**Background**

A robotics laboratory flies indoor navigation and control trials for outside clients. It builds and repairs its own aircraft. It needs a research quadrotor of the 450 mm class (motor to motor on the diagonal) that carries a full computer and is tracked by ceiling cameras through five reflective markers.

**Goals**

- Carry 0.25 kg of payload: one camera board of up to 50 g, the rest near the middle.
- Hover for 12 minutes on a charge.
- Give full thrust of at least twice the loaded weight.
- Let the camera be set by hand anywhere from level to 45° down.
- Let batteries be changed without tools while the computer keeps running from the bench supply (XT60 lead).
- Let a damaged leg or motor be replaced singly with hand tools.

**Constraints**

- Ten aircraft a year.
- Take-off mass at most 2.5 kg, the limit of the safety net.
- Stored ready to fly in a bay 700 mm square and 400 mm high.
- Markers: 25.4 mm spheres, centres at least 75 mm apart, all seen from above, no symmetry. The pattern must be variable from one aircraft to the next.
- Computer: Jetson Orin Nano kit, board 100 × 79 mm, holes 86 × 58 mm, 12 V, 25 W. Its network port must be usable with everything fitted.
- Camera board: 25 × 24 mm, two M2 screws 21 mm apart, lens 12.5 mm below them.
- The laboratory's chargers are for 14.8 V lithium packs.
- The pilot's cut-off, or loss of the pilot's radio, must cut all drives within 1 s, whatever the computer does.
- A landing may put twice the loaded weight on one leg, straight down.
- Dry indoor air, 15 to 30 °C, several flights a day.

The laboratory has a workshop with machine tools, laser cutter, printers and an electronics bench. It buys moulded, cast, sheet-metal and printed parts and circuit boards from outside.

---

**What has to be lifted**

I budget 2.06 kg ready to fly, 0.05 kg of it kept for a payload plate, so 2.31 kg with payload, or 22.7 N. That is 5.7 N a rotor in hover, and the brief's factor of two asks for 11.3 N.

With motors on a 450 mm diagonal, neighbouring axes stand 318 mm apart. An 11 inch propeller (279.4 mm) leaves 39 mm between discs. A 12 inch one would still fit, but its extra 12.7 mm of radius would come within 3 mm of the marker masts. A 10 inch one needs about a tenth more power for the same lift, and the flight time has little to spare. So it is 11 × 4.2 inch. The swept outline is 598 mm square, which goes into the bay as it stands, so the arms need no folding joints.

At 5,000 rpm I expect 4.4 N for 0.07 N m. Thrust and torque rise with speed squared, so 8,500 rpm gives about 12.5 N for 0.2 N m. A 780 rpm/V motor makes 60 / (2π × 780) = 0.0122 N m/A, so that is 16 A. The motor is rated for 0.2 N m and peaks at 0.3 N m, or 25 A, and I give it a 35 A speed controller. There is no reducer. The shaft runs in two 684 bearings 18 mm apart. Thrust goes through a clip and shim into the lower one.

The pack is 14.8 V, which suits the chargers, 6,500 mAh and 625 g. Hover takes about 250 W at 1.85 kg and rises with mass to the power of 1.5, so 350 W at 2.31 kg. Four fifths of the charge, 77 Wh, then lasts 13 minutes. A pack of 5,000 mAh and 480 g would last only 11, and two of them would bring take-off mass to over 2.6 kg, past the net's limit.

**Two plates and four arms**

The battery hangs under the lower plate and the computer stands above the deck. With the pack on the deck, under the computer, every change would mean lifting the computer off. Below, two hook-and-loop straps open by hand. With one strap alone the pack could slip out in flight, so the second lies in two notches, which cost the lower plate a little copper, and a printed stop is screwed under the plate at each end of the pack.

The lower plate is 1.6 mm FR4 and also the power bus, with two heavy copper layers for each pole, so no separate distribution board is needed. The deck is printed in PETG, 3.2 mm thick. The plates stand 36 mm apart and hold each arm root as a couple. Full thrust gives 12.5 N × 170 mm = 2.1 N m at the posts, or 59 N in each plate.

Forty arms a year do not justify a mould, so they are powder printed in PA12, lying flat so that they bend along the layers. A carbon tube would be stiffer, but it needs separate fittings for motor, leg and root. PA12 is soft, about 1,700 MPa. The 11 mm truss alone has a second moment of some 950 mm⁴ and would let the motor rise about 12 mm. A hollow keel takes the depth to 20 mm and the second moment to about 6,600 mm⁴, and the rise falls to 1.7 mm plus whatever the root gives. The loose powder leaves through the truss.

Each leg, also PA12, slides over a fin under the motor pad and is held by two M3 bolts. All four motor screws lie beside the leg, so either part comes off alone. Twice the loaded weight on one foot is 45 N. That puts about 4 MPa of direct stress into the leg's inner wall, 9 MPa into the arm and 11 MPa into its posts.

**Markers between the rotors**

Five markers 75 mm apart do not fit straight onto the computer's cage. With four at the corners of its 103 × 91 mm top, a fifth in the middle is only 69 mm from each. Farther out on the arms they would sit under the discs. So they stand on masts: two short stalks beside the cage, and three taller masts rooted in the lower plate and in one arm.

A blade must strike neither, so masts and markers keep 15 mm from the discs at rest. On an axle 7 pitches long one stalk's marker would pass the blades by 9 mm; 9 pitches lift it above them. The tall mast, flat on its arm's side, would also pass by 9 mm, with the cage's corner close behind it, so a 7 mm pad sets it sideways and lets it stand farther in. The third mast's link leans only 15°, for at 53° the mast would pass by 8 mm.

I build the masts from ABS toy beams and axles with an 8 mm pitch. Other lengths and holes give each aircraft its own pattern. Friction alone must not keep a mast out of a propeller, so each stalk foot has two pegs, two masts stand between ribs on two screws, and the slanted link of the third is bedded in a pocket. Joints that could turn are cemented. The three masts' axles are only pressed in so far, and must be cemented too.

The cage is PETG, printed in two parts. Four pegs on the deck locate it in clearance holes and two straps hold it down. It clears the discs by about 16 mm. The camera bracket, also PETG, hinges on an M3 bolt between stops at 56° down and 15° up; the upper one keeps it under the rotors.

The propeller clamp plates are milled from 6061. The screws beside the shaft take the torque: 0.3 N m over 12 mm is 25 N each.

**Current, signals and the stop**

At full thrust the four drives and the computer draw 66 A. The pack feeds a 120 A plug, a 150 A power module and a slow 100 A fuse, then the bus. The speed controllers lie on the keels' flanks from 86 mm out, just where the discs' downwash begins. Three phase leads cross each arm's edge and enter the motor through a sleeve 3.4 mm high, 2.6 mm under the rotor.

A buck-boost regulator makes 12 V for the computer. It has two diode inputs, one from the bus and one from the bench lead.

The flight controller sits on four rubber dampers between the plates. A watchdog on it reads the pilot's cut-off pulses directly. On "stop", or after 0.5 s without pulses, it opens a gate in all four drive signals. The computer has no part in this.

**Building and mending**

The lower plate comes first, with dampers, flight controller, small units and two mast posts. Each arm is built up on the bench with inserts, motor, leg, speed controller and tape, then screwed down. The deck ties the four together. Bracket, stalk feet and battery stops follow, then the cage with its computer, the masts, the markers and the battery. Propellers go on last, after the motor directions and the cut-off have been tested. To change a motor, I cut one band of tape, part three bullet connectors, undo four screws and move the propeller across.

**Against the brief**

- Payload 0.25 kg: not met yet. Thrust allows it, but the 0.2 kg near the middle has no mount of its own yet. A payload plate of up to 50 g must be added, its place still to be worked out.
- Thrust: 50 / 22.7 = 2.2 times the loaded weight by estimate, and at the 2.5 kg limit still 50 / 24.5 = 2.04; to be tested at the final mass.
- Hover: 77 Wh / 350 W = 13 minutes by estimate, with full payload and 50 g for its plate. To be tested.
- Take-off mass: 2.31 kg by estimate against 2.5 kg, with 0.05 kg kept for the payload plate; to be tested on the scales.
- Bay: met, 598 mm square and 348 mm high.
- Markers: met. Seen from above, all lie clear of the discs, with centres at least 51 mm apart. In space the closest pair is 79 mm apart, and no two of the ten distances are nearer than 3.7 mm to each other. The pattern varies in 8 mm steps.
- Camera tilt: the range is met, 15° up to 56° down; the grip of the hinge bolt is to be tested.
- Camera board: met. The bracket is 28.8 mm wide inside, its holes are 21 mm apart and the lens window lies 5 to 26 mm below them.
- Computer: met. Bosses at 86 × 58 mm, and 12 V × 3 A = 36 W against 25 W.
- Battery change with the computer running: met, through the second input.
- Single replacement of leg or motor: met.
- Network port: met. The display port lies behind a mast and one USB stack behind a strap, so those need the strap or mast off.
- Cut-off within 1 s: set to 0.5 s. The receiver's and speed controllers' own delays come on top, and must be set to under 0.5 s together; to be tested.
- Landing: stresses are low in leg and arm, 11 MPa of PA12's 48 or so, even 8% higher at 2.5 kg; the inserts and deck, which take 45 N × 127 mm / 36 mm = 159 N, are to be tested.
- Several flights a day at up to 30 °C: not shown. The heat of the taped speed controllers and of the motors on PA12 must be worked out.

Some weak spots remain. Masts and markers pass the discs by 15 mm at rest, but their sway in flight must be worked out, and the splinters of a struck blade can still reach them. I have yet to ask the laboratory about guards. A sideways force of one loaded weight on a foot bends the leg to 22.7 N × 148 mm / 66 mm³ = 51 MPa, slightly more than PA12 stands, so legs break first in a sideways crash. I estimate that the legs swing at 88 to 102 Hz, and loaded hover turns at about 95 Hz, so propellers must be kept balanced. Both points stay open: before release I must work out a leg thicker than 9 mm that still leaves the motor screws free, bears the force and swings clear of hover. The 6-hole beam, the 30° bent beam and the longest cross block are not catalogue shapes and must be made up.

**No place yet for the payload**

The model that follows has no payload plate. Until there is one, no aircraft is released for loaded flights.

design.py (build123d, millimetres) builds the pieces and their assembly, and ends with product, the parts list, where each made piece names the folder of its shop programs. Its other words: bodies: what moves as one, the first standing still; joins: how the copies of a body hold; joints: a tree, each at 0 in the pose drawn; holds_by: the pair that keeps a setting, or hand, or load; stops: copies that meet at the end of a range; cables: drawn only; order: each copy with the way it comes from, and how far; show: about six seconds of the product at work; yearly: how many are made in a year; spec: the ratings, loads, sizes and flows of such a product; drives: what moves each axis; tools: tool points with their payload; balances: it walks, flies, swims or balances. Part 1 of 3:

FILE: design.py
"""Indoor research quadrotor, 450 mm class, with five motion-capture markers."""

from math import cos, radians, sin, sqrt

from build123d import *


# ---- Airframe
MOTOR_R = 225  # from the middle to each rotor's axis
ARM_ANGLES = (225, 315, 45, 135)  # rotors 1 to 4
BLADE_ANGLES = (108, 42, 150, 19)
SPINS = (-1, 1, -1, 1)  # 1 is anticlockwise from above
ARM_TOP = 203
BAY = 36  # between lower plate and deck
PLATE_TOP = ARM_TOP - BAY
PLATE_T = 1.6
PLATE_UNDER = PLATE_TOP - PLATE_T
M25_CLEAR, M3_CLEAR, WASHER_T = 2.9, 3.4, 0.5
M25_INSERT, M3_INSERT, INSERT_L, INSERT_DEPTH = 3.5, 4, 4, 5.5  # heat-set inserts

# ---- Arm: x from the middle of the aircraft, z = 0 on its top
ARM_W, ARM_H = 25, 11
ROOT_START, ROOT_END, ROOT_W, ROOT_T = 29, 60, 30, 7
POST_R, POST_L, POST_Y, POST_GAP = 55, 8, 11.3, 15.2
TOP_SCREWS = [(34.6, 7), (34.6, -7), (53.7, POST_Y), (53.7, -POST_Y)]
ROOT_WINDOW_R, ROOT_WINDOW = 43, (15, 11)  # leaves 2 of wall round the inner inserts
FOOT_SCREWS = [(POST_R, POST_Y), (POST_R, -POST_Y)]
ARCH_END = 76
TRUSS_START, TRUSS_END, FIRST_NODE, CELL, CELLS, RAIL, SPINE, RIB = 65, 200, 72, 27, 5, 3, 2.6, 1.8
KEEL_H, KEEL_W, KEEL_END, KEEL_FLOOR, KEEL_WALL = 20, 12, 176, 3.5, 1.3
PAD_D, PAD_T = 40, 5
LIP_W, LIP_H, LIP_START = 2, 1.5, 194  # the raised edge round the motor
ARM_END = MOTOR_R + PAD_D / 2
FLANK = Vector((KEEL_W - ARM_W) / 2, ARM_H - KEEL_H)  # down the keel's side
RAMP_START, RAMP_END = 202, 216  # the underside rises from the beam to the motor pad
MOTOR_SCREW_SEAT = 3.6  # pad left above the screw heads
FIN_T, FIN_INNER, FIN_OUTER, FIN_TIP, FIN_H = 5.8, 205, 223, 214.5, 50
MAST_R, MAST_Y, MAST_DROPS, MAST_SEAT = 66.5, 19.5, (4, 12), (16.5, 15.5)  # two screws for the tall mast in the side of one arm; height and depth of their seat
STAND_OFF_AT, STAND_OFF_L = (57, -12), 12  # on that arm's other side

# ---- Leg: x from the middle of the aircraft, z from the floor
LEG_T, LEG_WALL, LEG_PLAY = 9, 2.3, 0.15
LEG_INNER = [(178.5, 0), (197, 143), (RAMP_START, ARM_TOP - ARM_H)]
LEG_OUTER = [(186, 0), (212, 121), (230, 174), (242, ARM_TOP - PAD_T)]
LEG_WINDOWS = [(17, 45), (52, 76), (89, 119), (127, 148)]
LEG_BOLTS = [(210, 181), (210, 159)]
LEG_SEAM, LEG_SEAM_W, LEG_SEAM_DEPTH = [(229, 180), (216.5, 151)], 0.8, 0.4

# ---- Motor, bought whole and balanced: z = 0 on the arm
MOTOR_D, MOTOR_H = 37.7, 28.5
BOLT_ANGLE = 37  # puts all four screws beside the leg, so that a motor comes off alone
MOTOR_BOLTS = [(r * cos(radians(BOLT_ANGLE + 90 * k)), r * sin(radians(BOLT_ANGLE + 90 * k))) for k, r in enumerate((12.5, 9.5, 12.5, 9.5))]  # crossed pairs at 25 and 19
BASE_D, BASE_T, BASE_CHAMFER = 34, 4.5, 1
VENT_D, VENT_R, VENT_ANGLES = 7, 12, (0, 90, 270)
NOTCH_W, NOTCH_R = 9, 12.5  # way out for the phase leads
SLEEVE_IN, SLEEVE_OUT, SLEEVE_H, PHASE_D, PHASE_PITCH = 14, 23, 3.4, 2.2, 2.3  # the sleeve keeps them flat on the arm, 2.6 under the rotor
HUB_D, TUBE_TOP, TUBE_BORE = 14, 22, 7.6
BEARING_BORE, BEARING_D, BEARING_W, INNER_RING_D = 4, 9, 4, 5.6  # bearing 684
STATOR_D, STATOR_BORE, STATOR_Z, STATOR_H, TEETH, TOOTH_W = 31, 12, 10, 10, 12, 2.2
POLES, MAGNET_T, MAGNET_ARC = 14, 1.8, 21
RING_BORE, RING_Z, RING_H = 35.5, 8, 14
SPIGOT_L, RIM_BORE = 1.8, 33.5
SKIRT_H, RIM_H, BELL_FLAT_D = 2, 1.5, 18.4
BELL_CEILING, CEILING_D, BELL_EAVES = 24.5, 25, 22.7  # the hollow under the spokes
SPOKES, SPOKE_W, WINDOW_IN, WINDOW_OUT, WINDOW_FILLET = 5, 4, 9, 16.6, 1.2
SHAFT_D, COLLAR_D, SHAFT_END = 4, 5.5, -2.2
SHIM_T, CLIP_T, GROOVE_D, GROOVE_W = 0.3, 0.6, 3.2, 0.65  # for a clip to DIN 6799
LEAD_IN = 0.3

# ---- Propeller and its clamp: two M3 at 12 about a 4 mm pilot
PROP_R, PROP_HUB_T, PROP_BOLT_R, PILOT_D = 139.7, 3.5, 6, 4
# radius, leading edge ahead and above, chord, twist, thickness
BLADE_ROOT = [(10.5, 5.9, 1.6, 11.8, 0, 2.9), (15, 7, 2.4, 14.5, 7, 2.8), (20, 8, 3.1, 19, 17, 2.4), (25, 8.5, 3.4, 23.5, 23, 2.2)]
BLADE = [BLADE_ROOT[-1], (45, 9, 4, 22.5, 19, 2), (70, 8.5, 4.4, 19.5, 14, 1.7), (100, 7, 4.8, 15.5, 10, 1.3), (120, 6, 5.1, 13, 8, 1), (136, 5, 5.5, 10.5, 7, 0.9)]
BLADE_TIP = [BLADE[-1], (138.5, 4.3, 5.5, 9.4, 7, 0.8), (PROP_R - 0.1, 2.8, 5.4, 7, 7, 0.6)]
CLAMP_L, CLAMP_W, CLAMP_T, CLAMP_CORNER, CLAMP_CHAMFER = 21, 11, 2.5, 4, 1
CLAMP_NOTCH_R, CLAMP_NOTCH = 3.5, 0.6
CLAMP_Z = MOTOR_H + PROP_HUB_T
SHAFT_TOP = CLAMP_Z + CLAMP_T

# ---- Lower plate
PLATE_CORNERS = [(89, 23.5), (85, 27.5), (60, 27.5), (29, 58)]
PLATE_EDGE = PLATE_CORNERS[-1][1]
SIDE_WINDOW_Y, SIDE_WINDOW_W = 44, 13
TAB_SLOT_Y, TAB_BOLT_X = 16.5, 81
TAB_BOLTS = [(TAB_BOLT_X, -TAB_SLOT_Y), (-TAB_BOLT_X, -TAB_SLOT_Y), (-TAB_BOLT_X, TAB_SLOT_Y), (TAB_BOLT_X, TAB_SLOT_Y)]
DRIVE_PAD_R, DRIVE_PAD_Y, DRIVE_HOLE = 39, 4.5, 2.2
BATTERY_PADS, BATTERY_HOLE = [(-31, 6.5), (-31, -6.5)], 3.6  # plus, minus
REGULATOR_PADS, REGULATOR_HOLE = [(3, 15), (-3, 15)], 1.2  # plus, minus
MAST_POSTS, POST_SCREW_PITCH = [(-17, -54.3), (21.5, 54.3)], 6.5
POST_SCREWS = [(x + side * POST_SCREW_PITCH / 2, y) for x, y in MAST_POSTS for side in (1, -1)]
INLET_WIRE_D, MAIN_WIRE_D = 2, 5  # 20 and 10 AWG
TIE_W, TIE_T, TIE_ROOM = 2.5, 1, 0.8
INLET_TIE, PIGTAIL_TIE = ((35, 10), 0, INLET_WIRE_D), ((-60.5, 23), 90, MAIN_WIRE_D)  # place, angle and wire: they take the pull of the plugs

# ---- Flight controller
FC_L, FC_W, FC_T, FC_PITCH, DAMPER_H, DAMPER_THREAD = 62, 44, 1.6, 30.5, 10, 4.2  # the usual M3 square of 30.5
FC_HOLES = [(x * FC_PITCH / 2, y * FC_PITCH / 2) for x in (1, -1) for y in (1, -1)]
FC_Z = PLATE_TOP + DAMPER_H
SOCKET_H, GH_PITCH = 6, 1.25
# ways, x, y, angle
FC_SOCKETS = {"drive 1": (2, -4.5, -18, 180), "drive 2": (2, 4.5, -18, 180), "drive 3": (2, 4.5, 18, 0), "drive 4": (2, -4.5, 18, 0),
              "power": (6, -27, 0, 90), "debug": (4, -27, 12, 90), "radio": (4, 27, -11, 270), "computer": (4, 27, 11, 270)}
SERVICE_SOCKET = (7.35, 9, 3.3)  # USB-C, at the right edge, where a plug comes in between two arms
SERVICE_X = (FC_L - SERVICE_SOCKET[0]) / 2

# ---- Small units: x, y, then length, width, height
TAPE_T = 1
RECEIVER_AT, RECEIVER = (0, -30), (34, 13, 24)
REGULATOR_AT, REGULATOR = (0, 30), (28, 13, 8)
SENSOR_AT, SENSOR = (PIGTAIL_TIE[0][0], 0), (17, 24, 9)
FUSE = (13, 11, 7.5)
XT60, XT30, EC5, EC5_PITCH = (12, 16, 8), (10, 10.2, 5.2), (21, 20.5, 10.2), 10  # one half of each plug
MAIN_PLUG_AT, SUPPLY_PLUG_AT = (-95, 46, 139), (9, 72, 206)  # both hang free on their leads, where finger and thumb reach them
DIPOLE, DIPOLE_Z, WIFI_ANTENNA = (60, 6, 1), 238, (30, 6, 0.4)
INLET_AT, INLET_L = (94, 8, 196), 32
LEAD_PLUG_HALF = 4.5
ESC_R, ESC = 106, (40, 14, 5)
WIRE_SIDES, EDGE_SIDES = (1, 1, 1, -1), (-1, 1, 1, -1)  # the keel's flank that carries the wiring, and the arm's edge that the phase leads cross
BULLET_R, BULLET_L, BULLET_D, BULLET_PITCH = 134, 28, 5.5, 5.6
INNER_TAPE_W, OUTER_TAPE_W, CLOTH_T, LAP_T = 15, 24, 0.7, 0.4
INNER_LAP, OUTER_LAP = 11, 12  # width of the last turn
INNER_TAPES = [(82, 104), (79, 111), (84, 108), (84, 109)]
OUTER_TAPES = (146, 150, 152, 148)

# ---- Battery
PACK = (142, 48, 45)
PACK_PAD, PACK_PAD_XS = (54, 42, 4), (42.5, -36)  # foam between the pack and the screw heads and solder joints above it
PACK_Z = PLATE_UNDER - PACK_PAD[2] - PACK[2]
PACK_BANDS, BAND_T = [(-70, 20), (20, 32)], 0.3  # start, width
STRAP_T = 1
PACK_STRAP_X, PACK_STRAP_W = -6, 20
BUCKLE_Z = 32  # on the far side, above the pack's underside
END_STRAP_X, END_STRAP_W, END_STRAP_Y = 54, 16, 26.5  # the second strap lies in two notches of the lower plate
STOP_START, STOP_END, STOP_W, STOP_T, STOP_H = PACK[0] / 2 + 0.5, 88, 42, 3, 15  # an angle at each end of the pack
STOP_UNDER = PLATE_UNDER - STOP_T

# ---- Deck and cage
DECK_T = 3.2  # a printed deck needs this to bear full thrust
DECK_WAIST, RISER_H, RISER_L, RISER_W = 45.5, 11.8, 64, 22
PEG_D, PEG_R, PEG_CLEAR = 5, 25, 5.8  # the cage's holes are ISO 273 coarse, so that all four printed pegs go in
CAGE_Z = ARM_TOP + DECK_T + RISER_H
TRAY_L, TRAY_W, TRAY_H, TRAY_FLOOR, TRAY_STEP = 108, 94, 10, 2.4, 2.6
CAGE_L, CAGE_W, CAGE_H, CAGE_BAND, CAGE_WALL = 103, 91, 45, 11, 3
CAGE_POST, CAGE_PILOT_D = (4.6, 5.4), 1.9
CAGE_SCREWS = [(x * (CAGE_L - CAGE_POST[0]) / 2, y * (CAGE_W - CAGE_POST[1]) / 2) for x in (1, -1) for y in (1, -1)]
CAGE_TOP = CAGE_Z + TRAY_H + CAGE_H
BLUE_STRAP_X, BLUE_STRAP_W, BLACK_STRAP_Y, BLACK_STRAP_W = -13, 16, -10, 14

# ---- Computer: z = 0 under its carrier
CARRIER, BOSS_H = (100, 79, 1.6), 15.4
CARRIER_HOLES = [(x, y) for x in (40, -46) for y in (-22.5, 35.5)]  # the developer kit's 86 x 58
PORT_Y = -40.5
SHIELD_T = 0.4
# x, outside sizes, corner radius, mouths (width, height, middle)
PORTS = {"display": ([-26.5], (17.5, 13, 6.4), 1, [(16, 4.8, 3.2)]), "usb": ([-7, 9], (14.5, 17, 15.5), 0.6, [(12.5, 5.2, 4), (12.5, 5.2, 11.8)]),
         "network": ([26], (16, 21, 13.5), 0.6, [(12, 10, 6.6)]), "usb-c": ([40.5], (9, 7.5, 3.4), 1.3, [(8, 2.4, 1.7)])}
MODULE_AT, MODULE_H, SINK, FAN_H, FAN_RECESS = (-3, 10), 7, (58, 40, 13), 7, 4
SINK_SCREWS = [(x, y) for x in (26, -26) for y in (16, -16)]
CARDS, CARD_DROP = [(2, -1.5, 80), (-14, 22, 30)], 3  # x, y, length: M.2 2280 and 2230
CARD_SCREWS = [(x + length / 2, y) for x, y, length in CARDS]
HEADER_AT, HEADER_H = (46.5, 8), 8.5
SUPPLY_AT, SUPPLY_JOINT = (SUPPLY_PLUG_AT[0], 24), (9, 6, 5)

# ---- Camera bracket: origin on its hinge
HINGE_X, HINGE_R, KNUCKLE_W, FINGER_W, ROOT_PLATE_T = -106, 5, 6, 3, 4
FORK_HALF = KNUCKLE_W / 2 + 0.15  # the bolt draws the fingers shut over this play
TILT_DOWN, TILT_UP = -56, 15  # the upper stop keeps the bracket under the rotors
BRACKET_FRONT, BRACKET_BACK, BRACKET_UNDER, BRACKET_TOP, BRACKET_W, BRACKET_WALL = -75, -12, -15, 24, 34, 2.6
BRACKET_RIBS = (-58, -52, -46)
BALANCE_AT, BALANCE_PITCH = (-134, -5), 2.5

# ---- Marker masts, of toy beams: 4.8 holes at a pitch of 8
PITCH, BEAM_W, BEAM_T, PIN_D, RECESS_D, RECESS = 8, 7.4, 7.8, 4.8, 6.2, 0.8
AXLE_ARM, AXLE_SOCKET = 1.85, 5.1
GRIP = 0.06  # by which a pin, axle or plug is larger than its hole
BEND_AT, BEND_AFTER, BEND_ANGLE = 6, 3, 30
MARKER_D, MARKER_NECK = 25.4, 19
MARKER_WALL, MARKER_SEAT = 1.5, 10
GORES, SEAM_W, SEAM_DEPTH = 8, 0.5, 0.2
MAST_POST, MAST_POST_HOLES, POST_FOOT_H = (8, 8, 34), (22, 30), 7
MAST_RIB, MAST_RIB_H, MAST_PLAY = 2, 3, 0.1  # each mast stands between two ribs
LINK_SEAT, FAR_SEAT = (-5.5, 12, 6), (14, MAST_POST[2], MAST_POST[1])  # start, end, depth
FOOT_H, FOOT_FLOOR, FOOT_ANGLES = 16, 4, (45, 160)
FOOT_PEGS, FOOT_PEG_D, FOOT_PEG_L, FOOT_PEG_HOLE = (-PITCH, 6), 2.4, 1.4, 2.6  # they set the stalk's angle and keep it out of the rotor
FOOT_PEG_SLOT = 3.6  # in the printed root one peg has a slot, in line with both: it takes up their distance and keeps the angle
JOINER_D, JOINER_L = 6.8, 13.5
LINK_ANGLE = 105
LINK_POCKET = Plane((0, -MAST_POST[1] / 2, MAST_POST_HOLES[1]), x_dir=(cos(radians(LINK_ANGLE)), 0, sin(radians(LINK_ANGLE))), z_dir=(0, -1, 0))

ON = (Align.CENTER, Align.CENTER, Align.MIN)
UNDER = (Align.CENTER, Align.CENTER, Align.MAX)


def turned(x, y, angle):
    a = radians(angle)
    return x * cos(a) - y * sin(a), x * sin(a) + y * cos(a)


def along(line, z):
    """x of a broken line of (x, z) points at height z."""
    (x0, z0), (x1, z1) = next(pair for pair in zip(line, line[1:]) if pair[1][1] >= z)
    return x0 + (x1 - x0) * (z - z0) / (z1 - z0)


def outline(points, radius=0):
    """A polygon, its corners rounded."""
    area = sum(a[0] * b[1] - b[0] * a[1] for a, b in zip(points, [*points[1:], points[0]]))
    with BuildSketch(mode=Mode.PRIVATE) as sketch:
        Polygon(*(points if area > 0 else points[::-1]), align=None)
        if radius:
            fillet(sketch.vertices(), radius)
    return sketch.sketch


def loop(points, thickness):
    """The section of a band that is wound round these points."""
    inside = outline(points)
    with BuildSketch(mode=Mode.PRIVATE) as sketch:
        add(inside)
        offset(amount=thickness)
        add(inside, mode=Mode.SUBTRACT)
    return sketch.sketch


def both_sides(points):
    return [*points, *[(-u, v) for u, v in reversed(points)]]


def beam_seat(start, end, depth):
    """A pad with two ribs, between which a toy beam lies along x on z = 0."""
    half = BEAM_W / 2 + MAST_PLAY
    with BuildPart(mode=Mode.PRIVATE) as seat:
        with BuildSketch(Plane.YZ.offset(start)):
            add(outline(both_sides([(half + MAST_RIB, -depth), (half + MAST_RIB, MAST_RIB_H), (half + LEAD_IN, MAST_RIB_H), (half, MAST_RIB_H - LEAD_IN), (half, 0)])))
        extrude(amount=end - start)
    return seat.part


def tie_span(wire):
    return 2 * wire + TIE_ROOM


# ================================================================ airframe

def truss_openings():
    """Triangles on both sides of a spine, between ribs that cross on it."""
    half = ARM_W / 2 - RAIL
    slant = Vector(CELL, 2 * half + RIB).get_angle(Vector(1, 0))
    with BuildSketch(mode=Mode.PRIVATE) as sketch:
        with Locations(((TRUSS_START + TRUSS_END) / 2, 0)):
            Rectangle(TRUSS_END - TRUSS_START, 2 * half)
            Rectangle(TRUSS_END - TRUSS_START, SPINE, mode=Mode.SUBTRACT)
        with Locations(*[(FIRST_NODE + k * CELL, 0) for k in range(CELLS)]):
            for side in (1, -1):
                Rectangle(2 * CELL, RIB, rotation=side * slant, mode=Mode.SUBTRACT)
        fillet(sketch.vertices(), 0.6)
    return sketch.sketch


def keel(start, end, wall=0, floor=0):
    """The keel under the truss, or the hollow in it; it runs out toward the leg."""
    with BuildPart(mode=Mode.PRIVATE) as body:
        with BuildSketch(Plane.YZ.offset(start)):
            inset = wall * FLANK.length / -FLANK.Y
            add(outline(both_sides([(ARM_W / 2 - inset, -ARM_H), (KEEL_W / 2 - inset, -KEEL_H)])))
        extrude(amount=end - start)
        with BuildSketch(Plane.XZ):
            add(outline([(0, 0), (0, floor - KEEL_H), (KEEL_END, floor - KEEL_H), (RAMP_START, floor - ARM_H), (RAMP_START, 0)]))
        extrude(amount=ARM_W, both=True, mode=Mode.INTERSECT)
    return body.part


def make_arm():
    """A truss beam on a keel, between a root with two posts and a round motor pad with a fin."""
    half, root = ARM_W / 2, ROOT_W / 2
    post_in, post_out = POST_R - POST_L / 2, POST_R + POST_L / 2
    with BuildPart() as arm:
        with BuildSketch() as plan:
            side = [(ROOT_START, 11), (45, 11), (49, root), (ROOT_END, root), (68, half), (MOTOR_R, half)]
            Polygon(*[(x, -y) for x, y in side], *reversed(side), align=None)
            with Locations((MOTOR_R, 0)):
                Circle(PAD_D / 2)
            fillet(plan.vertices().filter_by_position(Axis.X, RAMP_START, RAMP_END), 70)
            fillet(plan.vertices().group_by(Axis.X)[0], 5)
            fillet(plan.vertices().filter_by_position(Axis.X, 44, 50), 3)
        extrude(amount=-BAY)
        with BuildSketch(Plane.XZ):
            with BuildLine():
                Polyline((post_in - 6, -ROOT_T), (ROOT_START, -ROOT_T), (ROOT_START, 0), (ARM_END + 1, 0), (ARM_END + 1, -PAD_T), (RAMP_END, -PAD_T), (RAMP_START, -ARM_H), (ARCH_END, -ARM_H))
                arch = TangentArc((ARCH_END, -ARM_H), (post_out, post_out - ARCH_END - ARM_H), tangent=(-1, 0))
                Polyline(arch @ 1, (post_out, -BAY), (post_in, -BAY), (post_in, -ROOT_T - 6))
                TangentArc((post_in, -ROOT_T - 6), (post_in - 6, -ROOT_T), tangent=(0, 1))
            make_face()
        extrude(amount=PAD_D, both=True, mode=Mode.INTERSECT)
        # the way for the leads between the two posts
        with BuildSketch(Plane.YZ.offset(ROOT_START)):
            with Locations((0, -ARM_H)):
                RectangleRounded(POST_GAP, BAY, 4, align=(Align.CENTER, Align.MAX))
        extrude(amount=ARCH_END + 1 - ROOT_START, mode=Mode.SUBTRACT)
        add(keel(post_in, RAMP_START))
        add(keel(TRUSS_START, RAMP_START, KEEL_WALL, KEEL_FLOOR), mode=Mode.SUBTRACT)
        with BuildPart():
            with BuildSketch():
                add(plan.sketch)
                offset(amount=-LIP_W, mode=Mode.SUBTRACT)
            extrude(amount=LIP_H)
            with BuildSketch(Plane.XZ):
                add(outline([(LIP_START, 0), (ARM_END + 1, 0), (ARM_END + 1, LIP_H), (RAMP_END, LIP_H)]))
            extrude(amount=PAD_D, both=True, mode=Mode.INTERSECT)
        with BuildSketch():
            add(truss_openings())
            with Locations((ROOT_WINDOW_R, 0)):
                SlotOverall(*ROOT_WINDOW)
            for middle in (90, 270):
                SlotArc(Edge.make_circle(16.2, Plane((MOTOR_R, 0)), middle - 16, middle + 16), 3.4)
        extrude(amount=-ARM_H, mode=Mode.SUBTRACT)
        with BuildSketch(Plane.XZ):
            add(fin_outline(0, 0))
            with Locations(*[(x, z - ARM_TOP) for x, z in LEG_BOLTS]):
                Circle(M3_CLEAR / 2, mode=Mode.SUBTRACT)
        extrude(amount=FIN_T / 2, both=True)
        with Locations((MOTOR_R, 0)):
            Hole(4.5, 3)  # room for the shaft's clip
            with Locations(*MOTOR_BOLTS):
                Hole(M3_CLEAR / 2, PAD_T)
                with Locations((0, 0, -MOTOR_SCREW_SEAT)):
                    Cylinder(3.1, ARM_H, align=UNDER, mode=Mode.SUBTRACT)
        with Locations(*TOP_SCREWS):
            Cylinder(M25_INSERT / 2, INSERT_DEPTH, align=UNDER, mode=Mode.SUBTRACT)
        with Locations(*[(x, y, -BAY) for x, y in FOOT_SCREWS]):
            Cylinder(M25_INSERT / 2, INSERT_DEPTH, align=ON, mode=Mode.SUBTRACT)
    return arm.part


def make_mast_arm():
    """An arm with a ribbed seat and two inserts for the tall mast, and an insert for the stand-off."""
    side = Plane((MAST_R, MAST_Y, 0), x_dir=(0, 0, -1), z_dir=(0, 1, 0))
    with BuildPart() as arm:
        add(make_arm())
        with Locations(side):
            add(beam_seat(0, *MAST_SEAT))
            with Locations(*[(drop, 0) for drop in MAST_DROPS]):
                Cylinder(M3_INSERT / 2, INSERT_DEPTH + 1, align=UNDER, mode=Mode.SUBTRACT)
        with Locations(Plane((STAND_OFF_AT[0], -ROOT_W / 2, STAND_OFF_AT[1]), z_dir=(0, -1, 0))):
            Cylinder(M3_INSERT / 2, INSERT_DEPTH + 1, align=UNDER, mode=Mode.SUBTRACT)
    return arm.part


def fin_outline(top, play):
    """The fin under the motor pad, on which the leg is bolted."""
    low = top - FIN_H - play
    return outline([(FIN_INNER - play, top - 4), (FIN_INNER - play, low), (FIN_TIP + play, low), (FIN_OUTER + play, top - ARM_H), (FIN_OUTER + play, top - 4)])


def make_leg():
    with BuildPart() as leg:
        with BuildSketch(Plane.XZ) as side:
            add(outline([*LEG_OUTER, (RAMP_END, ARM_TOP - PAD_T), *reversed(LEG_INNER)]))
            fillet(side.vertices().group_by(Axis.Y)[0], 1.5)
            for low, high in LEG_WINDOWS:
                corners = [(along(LEG_INNER, z) + LEG_WALL, z) for z in (low, high)] + [(along(LEG_OUTER, z) - LEG_WALL - 0.3, z) for z in (high, low)]
                add(outline(corners, min(3.5, (corners[3][0] - corners[0][0]) * 0.4)), mode=Mode.SUBTRACT)
            add(outline([(208, 171), (211.5, 163), (218, 171)], 1), mode=Mode.SUBTRACT)
            add(outline([(216, 180), (225, 180), (227, 188), (216, 188)], 1), mode=Mode.SUBTRACT)
            with Locations(*LEG_BOLTS):
                Circle(M3_CLEAR / 2, mode=Mode.SUBTRACT)
        extrude(amount=LEG_T / 2, both=True)
        with BuildSketch(Plane.XZ):
            add(fin_outline(ARM_TOP, LEG_PLAY))
        extrude(amount=FIN_T / 2 + LEG_PLAY, both=True, mode=Mode.SUBTRACT)
        # the seam beside the cheeks that hold the fin
        for start in (-LEG_T / 2, LEG_T / 2 - LEG_SEAM_DEPTH):
            with BuildSketch(Plane.XZ.offset(start)):
                SlotCenterPoint((Vector(LEG_SEAM[0]) + Vector(LEG_SEAM[1])) / 2, LEG_SEAM[1], LEG_SEAM_W)
            extrude(amount=LEG_SEAM_DEPTH, mode=Mode.SUBTRACT)
    return leg.part


ARM_FEET = [turned(x, y, a) for a in ARM_ANGLES for x, y in FOOT_SCREWS]
DECK_SCREWS = [turned(x, y, a) for a in ARM_ANGLES for x, y in TOP_SCREWS]
DRIVE_PADS = [[turned(DRIVE_PAD_R, side * DRIVE_PAD_Y, a) for side in (1, -1)] for a in ARM_ANGLES]  # plus, minus
PEG_HOLES = [[tuple(Vector(bolt) + Vector(turned(r, 0, a)))[:2] for r in FOOT_PEGS] for bolt, a in zip(TAB_BOLTS, FOOT_ANGLES)]  # in the lower plate, in the bracket's root


def make_lower_plate():
    """The frame's lower plate is also the power bus."""
    with BuildPart() as plate:
        with BuildSketch():
            upper = both_sides(PLATE_CORNERS)
            add(outline([*upper, *[(-x, -y) for x, y in upper]], 4))
            with GridLocations(0, 2 * SIDE_WINDOW_Y, 1, 2):
                RectangleRounded(32, SIDE_WINDOW_W, 2.5, mode=Mode.SUBTRACT)
            with GridLocations(91, 0, 2, 1):
                RectangleRounded(11, 30, 2, mode=Mode.SUBTRACT)
            with GridLocations(140, 2 * TAB_SLOT_Y, 2, 2):
                SlotOverall(28, 4, mode=Mode.SUBTRACT)
            SlotOverall(36, 3.5, mode=Mode.SUBTRACT)
            with Locations((END_STRAP_X + END_STRAP_W / 2, 0)), GridLocations(0, 2 * END_STRAP_Y + 10, 1, 2):
                RectangleRounded(END_STRAP_W + 2, 10, 0.8, mode=Mode.SUBTRACT)
            with GridLocations(0, 16, 1, 2):
                SlotOverall(26, 3.5, mode=Mode.SUBTRACT)
            with PolarLocations(52, 4, 45):
                RectangleRounded(11, 10, 1.5, mode=Mode.SUBTRACT)
            for at, angle, wire in (INLET_TIE, PIGTAIL_TIE):
                with Locations(Pos(at) * Rot(0, 0, angle)), GridLocations(0, tie_span(wire) + TIE_T, 1, 2):
                    SlotOverall(TIE_W + 1.5, TIE_T + 0.6, mode=Mode.SUBTRACT)
            for places, d in ((ARM_FEET + POST_SCREWS, M25_CLEAR), (FC_HOLES, 3.2), (PEG_HOLES[0], FOOT_PEG_HOLE),
                              (sum(DRIVE_PADS, []), DRIVE_HOLE), (BATTERY_PADS, BATTERY_HOLE), (REGULATOR_PADS, REGULATOR_HOLE)):
                with Locations(*places):
                    Circle(d / 2, mode=Mode.SUBTRACT)
        extrude(amount=PLATE_T)
    return plate.part


def make_deck():
    with BuildPart() as deck:
        with BuildSketch() as plan:
            with BuildLine():
                for a in (45, 135, 225, 315):
                    Line(turned(ROOT_END, -ROOT_W / 2, a), turned(ROOT_END, ROOT_W / 2, a))
                    ThreePointArc(turned(ROOT_END, ROOT_W / 2, a), turned(DECK_WAIST, 0, a + 45), turned(ROOT_END, -ROOT_W / 2, a + 90))
            make_face()
            fillet(plan.vertices(), 3)
            with PolarLocations(37.5, 4):
                SlotOverall(26, 3.5, rotation=90, mode=Mode.SUBTRACT)
            with Locations(*DECK_SCREWS):
                Circle(M25_CLEAR / 2, mode=Mode.SUBTRACT)
        extrude(amount=DECK_T)
        # a hollow cross lifts the cage over the screw heads
        with BuildSketch(Plane.XY.offset(DECK_T)):
            for a in (0, 90):
                RectangleRounded(RISER_L, RISER_W, 1.5, rotation=a)
            for a in (0, 90):
                RectangleRounded(2 * (PEG_R - PEG_D), RISER_W - 5, 1.5, rotation=a, mode=Mode.SUBTRACT)
        extrude(amount=RISER_H)
        with Locations((0, 0, DECK_T + RISER_H)), PolarLocations(PEG_R, 4):
            Cylinder(PEG_D / 2, TRAY_FLOOR + 1, align=ON)
        chamfer(deck.edges().group_by(Axis.Z)[-1], 0.6)
    return deck.part


def make_cage_base():
    with BuildPart() as tray:
        with BuildSketch():
            RectangleRounded(TRAY_L, TRAY_W, 4)
        extrude(amount=TRAY_H)
        chamfer(tray.edges().group_by(Axis.Z)[0], 1.5)
        fillet(tray.edges().group_by(Axis.Z)[-1], 1.2)
        # a step between the posts of the top locates it
        with BuildSketch(Plane.XY.offset(TRAY_H)):
            Rectangle(CAGE_L, CAGE_W)
            with Locations(*CAGE_SCREWS):
                Rectangle(CAGE_POST[0] + 0.5, CAGE_POST[1] + 0.5, mode=Mode.SUBTRACT)
        extrude(amount=TRAY_STEP)
        with BuildSketch(Plane.XY.offset(TRAY_FLOOR)):
            RectangleRounded(CAGE_L - 6, CAGE_W - 9, 11)
        extrude(amount=TRAY_H + TRAY_STEP, mode=Mode.SUBTRACT)
        with Locations(*[(x, y, TRAY_FLOOR) for x, y in CARRIER_HOLES]):
            Cylinder(3.8, BOSS_H - TRAY_FLOOR, align=ON)
        with Locations(*[(x, y, BOSS_H) for x, y in CARRIER_HOLES]):
            Cylinder(M25_INSERT / 2, INSERT_DEPTH + 0.5, align=UNDER, mode=Mode.SUBTRACT)
        with Locations((-16, -CAGE_W / 2 + 2, TRAY_H + TRAY_STEP)):
            Box(2.6, 4, 9, align=ON)  # guard between two ports
        with BuildSketch():
            with PolarLocations(PEG_R, 4):
                Circle(PEG_CLEAR / 2)
            with GridLocations(44, 44, 2, 2):
                RectangleRounded(24, 24, 3)  # air and cable ways
            with Locations(*CAGE_SCREWS):
                Circle(1.25)
        extrude(amount=TRAY_H, mode=Mode.SUBTRACT)
    return tray.part


def make_cage_top():
    x, y, band, roof = CAGE_L / 2, CAGE_W / 2, CAGE_H - CAGE_BAND, CAGE_H - 2.4
    opening = x - CAGE_POST[0]
    with BuildPart() as cage:
        with BuildSketch(Plane.XY.offset(band)):
            Rectangle(CAGE_L, CAGE_W)
            Rectangle(CAGE_L - 2 * CAGE_WALL, CAGE_W - 2 * CAGE_WALL, mode=Mode.SUBTRACT)
            with GridLocations(CAGE_L - 12, 0, 2, 1), Locations((0, y - 6)):
                Rectangle(12, 12)
            with Locations((-x + 18, y - 4)):
                Rectangle(2, 8)
        extrude(amount=CAGE_BAND)
        with BuildSketch():
            with Locations(*CAGE_SCREWS):
                Rectangle(*CAGE_POST)
        extrude(amount=CAGE_H)
        with BuildSketch(Plane.XY.offset(roof)):
            add(outline([(0, -y), (x, -y), (x, y), (0, y)]))
            add(outline([(39, -18), (46, -18), (46, 32), (39, 32)], 1), mode=Mode.SUBTRACT)
        extrude(amount=CAGE_H - roof)
        # the front's arch on the left and its notch on the right
        with BuildSketch(Plane.XZ.offset(y)):
            with Locations((-opening + 7, band - 7)):
                Rectangle(14, 14)
            with Locations((-opening + 14, band - 14)):
                Circle(14, mode=Mode.SUBTRACT)
        extrude(amount=-CAGE_WALL)
        with BuildSketch(Plane.XZ.offset(y)):
            add(outline([(29, band), (opening, band), (opening, roof), (29, roof)]))
        extrude(amount=-CAGE_WALL, mode=Mode.SUBTRACT)
        # the left wall, with two windows for camera ribbons
        with BuildSketch(Plane.YZ.offset(-x)):
            add(outline([(2, band), (12, 14), (y, 14), (y, band)]))
            with Locations((20, 25)):
                SlotOverall(16, 8, rotation=90, mode=Mode.SUBTRACT)
            with Locations((33, 29)):
                Rectangle(7, 4, mode=Mode.SUBTRACT)
        extrude(amount=CAGE_WALL)
        with BuildSketch(Plane.XY.offset(CAGE_H)):
            with Locations((x - 6.5, y - 6.5), (-x + 6.5, y - 6.5), (x - 8.5, -y + 12)):
                Rectangle(7, 7)
            with Locations((12, -30), (21, -8)):
                Circle(1)
        extrude(amount=-CAGE_BAND, mode=Mode.SUBTRACT)
        with Locations(*CAGE_SCREWS):
            Cylinder(CAGE_PILOT_D / 2, 8, align=ON, mode=Mode.SUBTRACT)
    return cage.part


def make_bracket_root():
    """Origin under the hinge, on the lower plate's top."""
    bolt, back = -TAB_BOLT_X - HINGE_X, -70 - HINGE_X
    slot, hole = [(x - HINGE_X, y) for x, y in PEG_HOLES[1]]
    with BuildPart() as root:
        with BuildSketch():
            add(outline([(HINGE_R + 1, -16), (16, -23), (back, -23), (back, 23), (16, 23), (HINGE_R + 1, 16)], 3))
            with Locations((bolt, TAB_SLOT_Y), (bolt, -TAB_SLOT_Y)):
                Circle(M3_CLEAR / 2, mode=Mode.SUBTRACT)
            with Locations(slot):
                SlotOverall(FOOT_PEG_SLOT, FOOT_PEG_HOLE, rotation=FOOT_ANGLES[1], mode=Mode.SUBTRACT)
            with Locations(hole):
                Circle(FOOT_PEG_HOLE / 2, mode=Mode.SUBTRACT)
        extrude(amount=ROOT_PLATE_T)
        with BuildSketch(Plane.XZ):
            with Locations((0, HINGE_R)):
                Circle(HINGE_R)
            add(outline([(-2, 0), (20, 0), (20, ROOT_PLATE_T), (1.5, 2 * HINGE_R - 0.3), (-4.5, 2.8)]))
            with Locations((0, HINGE_R)):
                Circle(M3_CLEAR / 2, mode=Mode.SUBTRACT)
        extrude(amount=KNUCKLE_W / 2, both=True)
    return root.part


def make_camera_bracket():
    half, floor, knee, bar, stop = BRACKET_W / 2, BRACKET_UNDER + 3, BRACKET_FRONT + 20, 3.5, ROOT_PLATE_T - HINGE_R
    with BuildPart() as bracket:
        with BuildSketch(Plane.XZ):
            add(outline([(BRACKET_FRONT, BRACKET_UNDER), (BRACKET_BACK, BRACKET_UNDER), (BRACKET_BACK, floor), (knee, BRACKET_TOP), (BRACKET_FRONT, BRACKET_TOP)]))
            add(outline([(BRACKET_FRONT + bar, floor), (knee - 2, floor), (knee - 2, BRACKET_TOP - bar), (BRACKET_FRONT + bar, BRACKET_TOP - bar)]), mode=Mode.SUBTRACT)
            add(outline([(knee + 1, floor), (BRACKET_BACK - 6, floor), (knee + 1, BRACKET_TOP - 5.5)], 0.5), mode=Mode.SUBTRACT)
        extrude(amount=half, both=True)
        with Locations((BRACKET_FRONT + bar, 0, floor)):
            Box(-BRACKET_FRONT, BRACKET_W - 2 * BRACKET_WALL, BRACKET_TOP - floor, align=(Align.MIN, Align.CENTER, Align.MIN), mode=Mode.SUBTRACT)
        # the far side has no upright
        with BuildSketch(Plane.XZ):
            add(outline([(knee - 3, floor), (knee + 3, floor), (knee + 3, BRACKET_TOP - 7.2), (knee - 2, BRACKET_TOP - bar), (knee - 3, BRACKET_TOP - bar)]))
        extrude(amount=-half, mode=Mode.SUBTRACT)
        # window for the lens, and holes for the camera's screws
        with BuildSketch(Plane.YZ.offset(BRACKET_FRONT)):
            add(outline(both_sides([(8, floor + 2), (11, floor + 5), (11, 5), (5, 11)]), 1.5))
            add(outline([(-4, 14), (4, 14), (0, 20.5)], 0.6))
            with GridLocations(21, 0, 2, 1), Locations((0, 16)):
                Circle(1.1)
        extrude(amount=bar, mode=Mode.SUBTRACT)
        with Locations(*[(x, 0, floor) for x in BRACKET_RIBS]):
            Box(2, BRACKET_W - 2 * BRACKET_WALL, 1, align=ON)
        for start in (FORK_HALF, -FORK_HALF - FINGER_W):
            with BuildSketch(Plane.XZ.offset(start)):
                Circle(HINGE_R)
                add(outline([(BRACKET_BACK - 8, BRACKET_UNDER), (-8, BRACKET_UNDER), (3.5, -3.5), (-3.2, 3.8), (BRACKET_BACK - 8, floor)]))
                add(outline([turned(x, z, TILT_UP) for x, z in ((0, stop), (9, stop), (9, 2), (2, 4.5))]))  # tooth that meets the root
                Circle(M3_CLEAR / 2, mode=Mode.SUBTRACT)
            extrude(amount=FINGER_W)
    return bracket.part


# ================================================================ drive

def make_motor_base():
    rim, seat, web, upper = BASE_D / 2, BEARING_D / 2, TUBE_BORE / 2, TUBE_TOP - BEARING_W
    with BuildPart() as base:
        with BuildSketch(Plane.XZ):
            add(outline([(seat + LEAD_IN, 0), (rim - BASE_CHAMFER, 0), (rim, BASE_CHAMFER), (rim, BASE_T - 0.5), (rim - 0.5, BASE_T), (HUB_D / 2, BASE_T),
                         (HUB_D / 2, STATOR_Z), (STATOR_BORE / 2, STATOR_Z), (STATOR_BORE / 2, TUBE_TOP - LEAD_IN), (STATOR_BORE / 2 - LEAD_IN, TUBE_TOP),
                         (seat + LEAD_IN, TUBE_TOP), (seat, TUBE_TOP - LEAD_IN), (seat, upper), (web, upper), (web, BEARING_W), (seat, BEARING_W), (seat, LEAD_IN)]))
        revolve(axis=Axis.Z)
        with BuildSketch():
            with Locations(*MOTOR_BOLTS):
                Circle(1.5)
            with Locations(*[turned(VENT_R, 0, a) for a in VENT_ANGLES]):
                Circle(VENT_D / 2)
            with Locations((-NOTCH_R - 5, 0)):
                SlotCenterToCenter(10, NOTCH_W)
        extrude(amount=BASE_T, mode=Mode.SUBTRACT)
    return base.part


def bell_window():
    """The window on the x axis, between two spokes."""
    with BuildSketch(mode=Mode.PRIVATE) as window:
        Circle(WINDOW_OUT)
        add(outline([(0, 0), turned(2 * WINDOW_OUT, 0, -180 / SPOKES), turned(2 * WINDOW_OUT, 0, 180 / SPOKES)]), mode=Mode.INTERSECT)
        for side in (1, -1):
            Rectangle(4 * WINDOW_OUT, SPOKE_W, rotation=side * 180 / SPOKES, mode=Mode.SUBTRACT)
        Rectangle(2 * WINDOW_IN, MOTOR_D, mode=Mode.SUBTRACT)
        fillet(window.vertices(), WINDOW_FILLET)
    return window.sketch


def make_bell():
    rim, spigot, bore, top = MOTOR_D / 2, RING_BORE / 2, PILOT_D / 2, RING_Z + RING_H
    with BuildPart() as bell:
        with BuildSketch(Plane.XZ):
            add(outline([(bore, BELL_CEILING), (CEILING_D / 2, BELL_CEILING), (RIM_BORE / 2, BELL_EAVES), (RIM_BORE / 2, top - SPIGOT_L), (spigot - LEAD_IN, top - SPIGOT_L), (spigot, top - SPIGOT_L + LEAD_IN),
                         (spigot, top), (rim, top), (rim, top + RIM_H), (BELL_FLAT_D / 2, MOTOR_H), (bore, MOTOR_H)]))
        revolve(axis=Axis.Z)
        with BuildSketch(Plane.XY.offset(top)):
            with PolarLocations(0, SPOKES):
                add(bell_window())
            with PolarLocations(PROP_BOLT_R, 2):
                Circle(1.5)
        extrude(amount=MOTOR_H - top, mode=Mode.SUBTRACT)
    return bell.part


def make_flux_ring():
    with BuildPart() as ring:
        with BuildSketch(Plane.XY.offset(RING_Z)):
            Circle(MOTOR_D / 2)
            Circle(RING_BORE / 2, mode=Mode.SUBTRACT)
        extrude(amount=RING_H)
    return ring.part


def make_skirt_ring():
    rim, spigot, low, high = MOTOR_D / 2, RING_BORE / 2, RING_Z - SKIRT_H, RING_Z + SPIGOT_L
    with BuildPart() as skirt:
        with BuildSketch(Plane.XZ):
            add(outline([(RIM_BORE / 2, low), (rim - 0.5, low), (rim, low + 0.5), (rim, RING_Z), (spigot, RING_Z), (spigot, high - LEAD_IN), (spigot - LEAD_IN, high), (RIM_BORE / 2, high)]))
        revolve(axis=Axis.Z)
    return skirt.part


def make_shaft():
    r, groove = SHAFT_D / 2, -SHIM_T - GROOVE_W
    with BuildPart() as shaft:
        with BuildSketch(Plane.XZ):
            add(outline([(0, SHAFT_END), (r - LEAD_IN, SHAFT_END), (r, SHAFT_END + LEAD_IN), (r, groove), (GROOVE_D / 2, groove), (GROOVE_D / 2, -SHIM_T), (r, -SHIM_T),
                         (r, TUBE_TOP), (COLLAR_D / 2, TUBE_TOP), (COLLAR_D / 2, BELL_CEILING), (r, BELL_CEILING), (r, SHAFT_TOP - LEAD_IN), (r - LEAD_IN, SHAFT_TOP), (0, SHAFT_TOP)]))
        revolve(axis=Axis.Z)
    return shaft.part


def make_lead_sleeve():
    """Shrunk on the three phase leads, and potted in the base's notch."""
    with BuildPart() as sleeve:
        with BuildSketch(Plane.YZ.offset(-SLEEVE_OUT)):
            with Locations((0, SLEEVE_H / 2)):
                RectangleRounded(NOTCH_W, SLEEVE_H, 1.2)
                SlotCenterToCenter(2 * PHASE_PITCH, PHASE_PITCH, mode=Mode.SUBTRACT)
        extrude(amount=SLEEVE_OUT - SLEEVE_IN)
    return sleeve.part


def clamp_outline():
    with BuildSketch(mode=Mode.PRIVATE) as sketch:
        RectangleRounded(CLAMP_L, CLAMP_W, CLAMP_CORNER)
        with GridLocations(0, CLAMP_W + 2 * (CLAMP_NOTCH_R - CLAMP_NOTCH), 1, 2):
            Circle(CLAMP_NOTCH_R, mode=Mode.SUBTRACT)
        fillet(sketch.vertices().filter_by_position(Axis.X, -CLAMP_NOTCH_R, CLAMP_NOTCH_R), 2)
    return sketch.sketch


def make_clamp_plate():
    with BuildPart() as clamp:
        extrude(clamp_outline(), CLAMP_T)
        chamfer(clamp.edges().group_by(Axis.Z)[-1], CLAMP_CHAMFER)
        Hole(PILOT_D / 2 + 0.1)
        with PolarLocations(PROP_BOLT_R, 2):
            Hole(1.6)
    return clamp.part


def make_stator():
    with BuildPart() as stator:
        with BuildSketch():
            Circle(STATOR_D / 2)
            Circle(STATOR_D / 2 - 1.1, mode=Mode.SUBTRACT)
            with PolarLocations(STATOR_D / 2, TEETH, 180 / TEETH):
                Rectangle(4, 1.6, mode=Mode.SUBTRACT)
            with PolarLocations(11.4, TEETH):
                Rectangle(7, TOOTH_W)
            Circle(8.5)
            Circle(STATOR_BORE / 2, mode=Mode.SUBTRACT)
        extrude(amount=STATOR_H)
    return stator.part


def make_winding():
    """Twelve coils of four layers each, and the ring of their cross connections."""
    with BuildPart(mode=Mode.PRIVATE) as coil:
        for start, wide, high in ((9, 4.4, 13.8), (10.25, 5.1, 14.6), (11.5, 5.8, 14), (12.75, 6.4, 14.6)):
            with BuildSketch(Plane.YZ.offset(start)):
                with Locations((0, STATOR_H / 2)):
                    RectangleRounded(wide, high, 2)
                    Rectangle(TOOTH_W, STATOR_H, mode=Mode.SUBTRACT)
            extrude(amount=1.25)
    with BuildPart() as winding:
        with BuildSketch(Plane.XY.offset(-2.6)):
            Circle(9.9)
            Circle(8.4, mode=Mode.SUBTRACT)
        extrude(amount=1.4)
        with PolarLocations(0, TEETH):
            add(coil.part)
    return winding.part


def make_magnet():
    with BuildPart() as magnet:
        with BuildSketch(Plane.XZ):
            with Locations((RING_BORE / 2, 0)):
                Rectangle(MAGNET_T, STATOR_H, align=(Align.MAX, Align.MIN))
        revolve(axis=Axis.Z, revolution_arc=MAGNET_ARC)
    return magnet.part


def aerofoil(row, spin):
    """A cambered section across the blade; its leading edge faces the way it turns."""
    r, ahead, above, chord, twist, thick = row

    def point(s, side):
        u, v = turned(-s * chord, 0.16 * chord * s * (1 - s) * min(twist / 8, 1) + side * (1.25 * thick * sqrt(s) * (1 - s) + 0.15 * s), twist)
        return Vector(r, spin * (ahead + u), above + v)

    stations = (0.04, 0.15, 0.35, 0.65, 1)
    points = [*[point(s, 1) for s in reversed(stations)], point(0, 0), *[point(s, -1) for s in stations]]
    return Face(Wire([Edge.make_spline(points, parameters=list(range(len(points)))), Edge.make_line(points[-1], points[0])]))


def make_propeller(spin):
    with BuildPart(mode=Mode.PRIVATE) as blade:
        for rows in (BLADE_ROOT, BLADE, BLADE_TIP):
            loft([aerofoil(row, spin) for row in rows])
    with BuildPart() as propeller:
        with BuildSketch():
            RectangleRounded(CLAMP_L + 2, CLAMP_W + 2, 2)
        extrude(amount=PROP_HUB_T)
        fillet(propeller.edges().group_by(Axis.Z)[-1], 0.9)
        with PolarLocations(0, 2):
            add(blade.part)
        Hole(PILOT_D / 2 + 0.02)
        with PolarLocations(PROP_BOLT_R, 2):
            Hole(1.6)
    return propeller.part


# ================================================================ markers and their masts

def make_marker():
    """A hollow sphere on a neck, with shallow grooves where the gores of its reflective skin meet."""
    r = MARKER_D / 2
    with BuildPart() as marker:
        Sphere(r)
        with BuildPart(mode=Mode.SUBTRACT):
            with PolarLocations(1.5, GORES, 180 / GORES), Locations((0, 0, -10)):
                Box(r, SEAM_W, 2 * r, align=(Align.MIN, Align.CENTER, Align.MIN))
            Sphere(r - SEAM_DEPTH, mode=Mode.SUBTRACT)
        Sphere(r - MARKER_WALL, mode=Mode.SUBTRACT)
        with BuildSketch(Plane.XZ):
            add(outline([(0, -MARKER_NECK), (3.7, -MARKER_NECK), (4, -14), (5.5, -11), (3.5, -MARKER_SEAT + 1.5), (0, -MARKER_SEAT + 1.5)]))
        revolve(axis=Axis.Z)
        with Locations((0, 0, -MARKER_SEAT)):
            Cylinder(AXLE_SOCKET / 2, MARKER_NECK, align=UNDER, mode=Mode.SUBTRACT)
            Cylinder(2, 4, mode=Mode.SUBTRACT)  # lets the powder out
    return marker.part


def post_with_seat(seat, place, holes):
    """A post on a foot with two screws; its beam's seat lies at place."""
    with BuildPart() as post:
        with BuildSketch():
            SlotCenterToCenter(POST_SCREW_PITCH, MAST_POST[1])
        extrude(amount=POST_FOOT_H)
        Box(*MAST_POST, align=ON)
        with Locations(place):
            add(beam_seat(*seat))
        with GridLocations(POST_SCREW_PITCH, 0, 2, 1):
            Cylinder(M25_INSERT / 2, INSERT_DEPTH, align=ON, mode=Mode.SUBTRACT)
        with BuildSketch(Plane.XZ):
            with Locations(*[(0, z) for z in holes]):
                Circle(M3_INSERT / 2)
        extrude(amount=MAST_POST[1], both=True, mode=Mode.SUBTRACT)
    return post.part


def make_mast_post():
    """The far mast's post: two screws and two ribs hold its beam upright."""
    return post_with_seat(FAR_SEAT, Plane((0, MAST_POST[1] / 2, 0), x_dir=(0, 0, 1), z_dir=(0, 1, 0)), MAST_POST_HOLES)


def make_link_post():
    """The near mast's post: the slanted link lies in a pocket, and cannot swing toward the rotor."""
    return post_with_seat(LINK_SEAT, LINK_POCKET, MAST_POST_HOLES[1:])


def make_stalk_foot():
    with BuildPart() as foot:
        with BuildSketch():
            SlotCenterPoint((PITCH / 2, 0), (2 * PITCH, 0), BEAM_W)
            Circle(M3_CLEAR / 2, mode=Mode.SUBTRACT)
        extrude(amount=BEAM_T)
        with Locations((2 * PITCH, 0)):
            Cylinder(BEAM_W / 2, FOOT_H, align=ON)
        with Locations((2 * PITCH, 0, FOOT_H)):
            CounterSinkHole(AXLE_SOCKET / 2, AXLE_SOCKET / 2 + LEAD_IN, FOOT_H - FOOT_FLOOR, 90)
        with Locations(*[(x, 0) for x in FOOT_PEGS]):
            Cylinder(FOOT_PEG_D / 2, FOOT_PEG_L, align=UNDER)
        chamfer(foot.edges().group_by(Axis.Z)[0], LEAD_IN)
    return foot.part


def cross(less=0):
    with BuildSketch(mode=Mode.PRIVATE) as section:
        for a in (0, 90):
            Rectangle(PIN_D, AXLE_ARM - less, rotation=a)
        Circle((PIN_D - less) / 2, mode=Mode.INTERSECT)
    return section.sketch


def pin_holes(places):
    """The recessed holes of a toy beam."""
    with BuildPart(mode=Mode.PRIVATE) as holes:
        with Locations(*places):
            Cylinder(PIN_D / 2, BEAM_T, align=ON)
            with Locations((0, 0, 0), (0, 0, BEAM_T - RECESS)):
                Cylinder(RECESS_D / 2, RECESS, align=ON)
    return holes.part

def make_beam(holes, after_bend=0):
    places = [(k * PITCH, 0) for k in range(holes)]
    bent = [Vector(places[-1]) + Vector(turned(k * PITCH, 0, -BEND_ANGLE)) for k in range(1, after_bend + 1)]
    with BuildPart() as beam:
        with BuildSketch():
            for a, b in [(places[0], places[-1])] + [(places[-1], end) for end in bent[-1:]]:
                SlotCenterPoint((Vector(a) + Vector(b)) / 2, b, BEAM_W)
        extrude(amount=BEAM_T)
        add(pin_holes(places + bent), mode=Mode.SUBTRACT)
    return beam.part


def make_cross_block(holes):
    """Pin holes along z, and an axle's hole across them at the origin."""
    with BuildPart() as block:
        with BuildSketch():
            SlotCenterPoint(((holes + 1) * PITCH / 2, 0), (holes * PITCH, 0), BEAM_W)
        extrude(amount=BEAM_T)
        with BuildSketch(Plane.XZ):
            with Locations((0, BEAM_T / 2)):
                Circle(BEAM_W / 2)
                Rectangle(PITCH, BEAM_W - 1, align=(Align.MIN, Align.CENTER))
                add(cross(GRIP), mode=Mode.SUBTRACT)
        extrude(amount=BEAM_W / 2, both=True)
        # the waist between the boss's two rings
        with BuildSketch(Plane.XZ):
            with Locations((0, BEAM_T / 2)):
                Rectangle(BEAM_W, BEAM_T, align=(Align.MAX, Align.CENTER))
                Circle(BEAM_W / 2 - 0.6, mode=Mode.SUBTRACT)
        extrude(amount=2.2, both=True, mode=Mode.SUBTRACT)
        add(pin_holes([(k * PITCH, 0) for k in range(1, holes + 1)]), mode=Mode.SUBTRACT)
    return block.part


def make_axle_connector():
    """A pin hole along z, and an axle's socket along x."""
    with BuildPart() as connector:
        Cylinder(BEAM_W / 2, BEAM_T, align=ON)
        with BuildSketch(Plane((0, 0, BEAM_T / 2), x_dir=(0, 1, 0), z_dir=(1, 0, 0))):
            Circle(BEAM_W / 2 - 0.1)
        extrude(amount=2 * PITCH)
        with BuildSketch(Plane((PITCH, 0, BEAM_T / 2), x_dir=(0, 1, 0), z_dir=(1, 0, 0))):
            add(cross(GRIP))
        extrude(amount=PITCH, mode=Mode.SUBTRACT)
        add(pin_holes([(0, 0)]), mode=Mode.SUBTRACT)
    return connector.part


def make_axle(pitches):
    with BuildPart() as axle:
        extrude(cross(), pitches * PITCH)
    return axle.part


def make_axle_joiner():
    with BuildPart() as joiner:
        Cylinder(JOINER_D / 2, JOINER_L, align=ON)
        chamfer(joiner.edges().filter_by(GeomType.CIRCLE), 0.5)
        extrude(cross(GRIP), JOINER_L, mode=Mode.SUBTRACT)
    return joiner.part


def make_pin():
    with BuildPart() as pin:
        Cylinder((PIN_D + GRIP) / 2, 2 * BEAM_T)
        Cylinder(RECESS_D / 2 - 0.15, 2 * RECESS)
        Hole(1.4)
    return pin.part


# ================================================================ boards, units and soft goods

def make_flight_controller():
    with BuildPart() as board:
        with BuildSketch():
            RectangleRounded(FC_L, FC_W, 3)
            with Locations(*FC_HOLES):
                Circle(1.6, mode=Mode.SUBTRACT)
        extrude(amount=FC_T)
    return board.part


def make_socket(ways):
    """JST GH, upright, in one piece with its latched plug"""
    with BuildPart() as socket:
        Box(3.25 + GH_PITCH * ways, 4.2, 4, align=ON)
        Box(1.5 + GH_PITCH * ways, 3, SOCKET_H, align=ON)
        with Locations((0, 1.7, 4)):
            Box(2, 0.8, SOCKET_H - 4, align=ON)
    return socket.part


def make_damper():
    with BuildPart() as damper:
        with BuildSketch(Plane.XZ):
            add(outline([(1.5, 0), (3.5, 0), (3.5, 3), (2.8, DAMPER_H / 2), (3.5, DAMPER_H - 3), (3.5, DAMPER_H), (1.5, DAMPER_H),
                         (1.5, DAMPER_H - DAMPER_THREAD), (0, DAMPER_H - DAMPER_THREAD), (0, DAMPER_THREAD), (1.5, DAMPER_THREAD)]))
        revolve(axis=Axis.Z)
    return damper.part


def make_unit(size, radius):
    """A board in its sleeve or case."""
    with BuildPart() as unit:
        Box(*size, align=ON)
        fillet(unit.edges(), radius)
    return unit.part


def make_pad(size):
    with BuildPart() as pad:
        with BuildSketch():
            RectangleRounded(*size[:2], 2)
        extrude(amount=size[2])
    return pad.part


def make_service_socket():
    with BuildPart() as socket:
        with BuildSketch(Plane.YZ):
            RectangleRounded(*SERVICE_SOCKET[1:], 1.2, align=(Align.CENTER, Align.MIN))
        extrude(amount=SERVICE_SOCKET[0] / 2, both=True)
        with BuildSketch(Plane.YZ.offset(SERVICE_SOCKET[0] / 2)):
            with Locations((0, SERVICE_SOCKET[2] / 2)):
                SlotOverall(8.34, 2.56)  # USB Type-C
                Rectangle(6.7, 0.7, mode=Mode.SUBTRACT)
        extrude(amount=-6.2, mode=Mode.SUBTRACT)
    return socket.part


def make_stand_off():
    with BuildPart() as stand_off:
        with BuildSketch():
            RegularPolygon(2.5, 6, major_radius=False)
        extrude(amount=STAND_OFF_L)
        Cylinder(1.5, INSERT_DEPTH, align=UNDER)
        with Locations((0, 0, STAND_OFF_L)):
            Hole(1.5, STAND_OFF_L / 2)
    return stand_off.part


def plug_outline(size, inset=0):
    """Two cut corners key it."""
    w, t, key = size[1] / 2 - inset, size[2] / 2 - inset, 0.3 * size[2]
    return outline([(-w, -t), (w - key, -t), (w, key - t), (w, t - key), (w - key, t), (-w, t)], 0.4)


def make_plug(size, hollow):
    """The shrouded half, or the half whose nose goes into it."""
    nose, wall = 0.6 * size[0], size[2] / 8
    with BuildPart() as plug:
        extrude(plug_outline(size), size[0])
        with BuildSketch(Plane.XY.offset(size[0])):
            add(plug_outline(size, wall if hollow else wall - GRIP / 2))
        if hollow:
            extrude(amount=-nose, mode=Mode.SUBTRACT)
        else:
            extrude(amount=nose)
    return plug.part


def make_inlet_sleeve():
    with BuildPart() as sleeve:
        for z, wide, thick in ((0, 13, 8), (5, 12, 8.5), (12, 9.5, 8.5), (INLET_L - 6, 10, 9), (INLET_L, 8, 7.5)):
            with BuildSketch(Plane.XY.offset(-z)):
                RectangleRounded(wide, thick, 3)
        loft(ruled=True)
    return sleeve.part


def make_bullet():
    with BuildPart() as bullet:
        Cylinder(BULLET_D / 2, BULLET_L, align=ON)
        chamfer(bullet.edges().filter_by(GeomType.CIRCLE), 1.2)
    return bullet.part


def make_lead_plug():
    with BuildPart() as plug:
        Box(3.2, 4.4, LEAD_PLUG_HALF, align=ON)
        Box(2.6, 3.4, LEAD_PLUG_HALF, align=UNDER)
    return plug.part


def make_balance_plug():
    """JST XH, five ways."""
    with BuildPart() as plug:
        Box(7.5, 13.4, 4.2, align=ON)
        with Locations((3.25, 0)):
            Box(1, 15, 4.2, align=ON)
        with Locations((-1, 0, 4.2)), GridLocations(0, BALANCE_PITCH, 1, 5):
            Box(2.5, 1, 1, align=UNDER, mode=Mode.SUBTRACT)
    return plug.part


def make_tape(width, lap, half_width, depth):
    """Cloth tape round the arm, its keel and what lies on one flank; the last turn leaves a seam."""
    corner = 0.8
    hull = [(-KEEL_W / 2, -KEEL_H), (-ARM_W / 2, -ARM_H), (-ARM_W / 2, 0), (ARM_W / 2, 0),
            *[spot(ON_FLANK, 0, across, out)[1:] for across, out in ((-half_width, depth - corner), (corner - half_width, depth), (half_width - corner, depth), (half_width, depth - corner))]]
    with BuildPart() as tape:
        for wide, thick in ((width, CLOTH_T), (lap, CLOTH_T + LAP_T)):
            with BuildSketch(Plane.YZ.offset(-width / 2)):
                add(loop(hull, thick))
            extrude(amount=wide)
    return tape.part


def make_cable_tie(wire):
    """Round two leads and the lower plate; z = 0 under the plate."""
    half, top = tie_span(wire) / 2, PLATE_T + wire
    with BuildPart() as tie:
        with BuildSketch(Plane.YZ):
            add(loop(both_sides([(half, 0), (half, top)]), TIE_T))
        extrude(amount=TIE_W / 2, both=True)
        with Locations((0, 0, top)):
            Box(4.5, 4, 3.5, align=ON)
    return tie.part


def make_battery():
    with BuildPart() as pack:
        with BuildSketch(Plane.YZ):
            with Locations((0, PACK[2] / 2)):
                RectangleRounded(PACK[1], PACK[2], 2)
                with GridLocations(PACK[1] + 1, PACK[2] / 4, 2, 3):
                    Circle(1.1, mode=Mode.SUBTRACT)  # between the four cells
        extrude(amount=PACK[0] / 2, both=True)
        for start, width in PACK_BANDS:
            with Locations((start, 0)):
                add(make_pack_band(width), mode=Mode.SUBTRACT)
    return pack.part
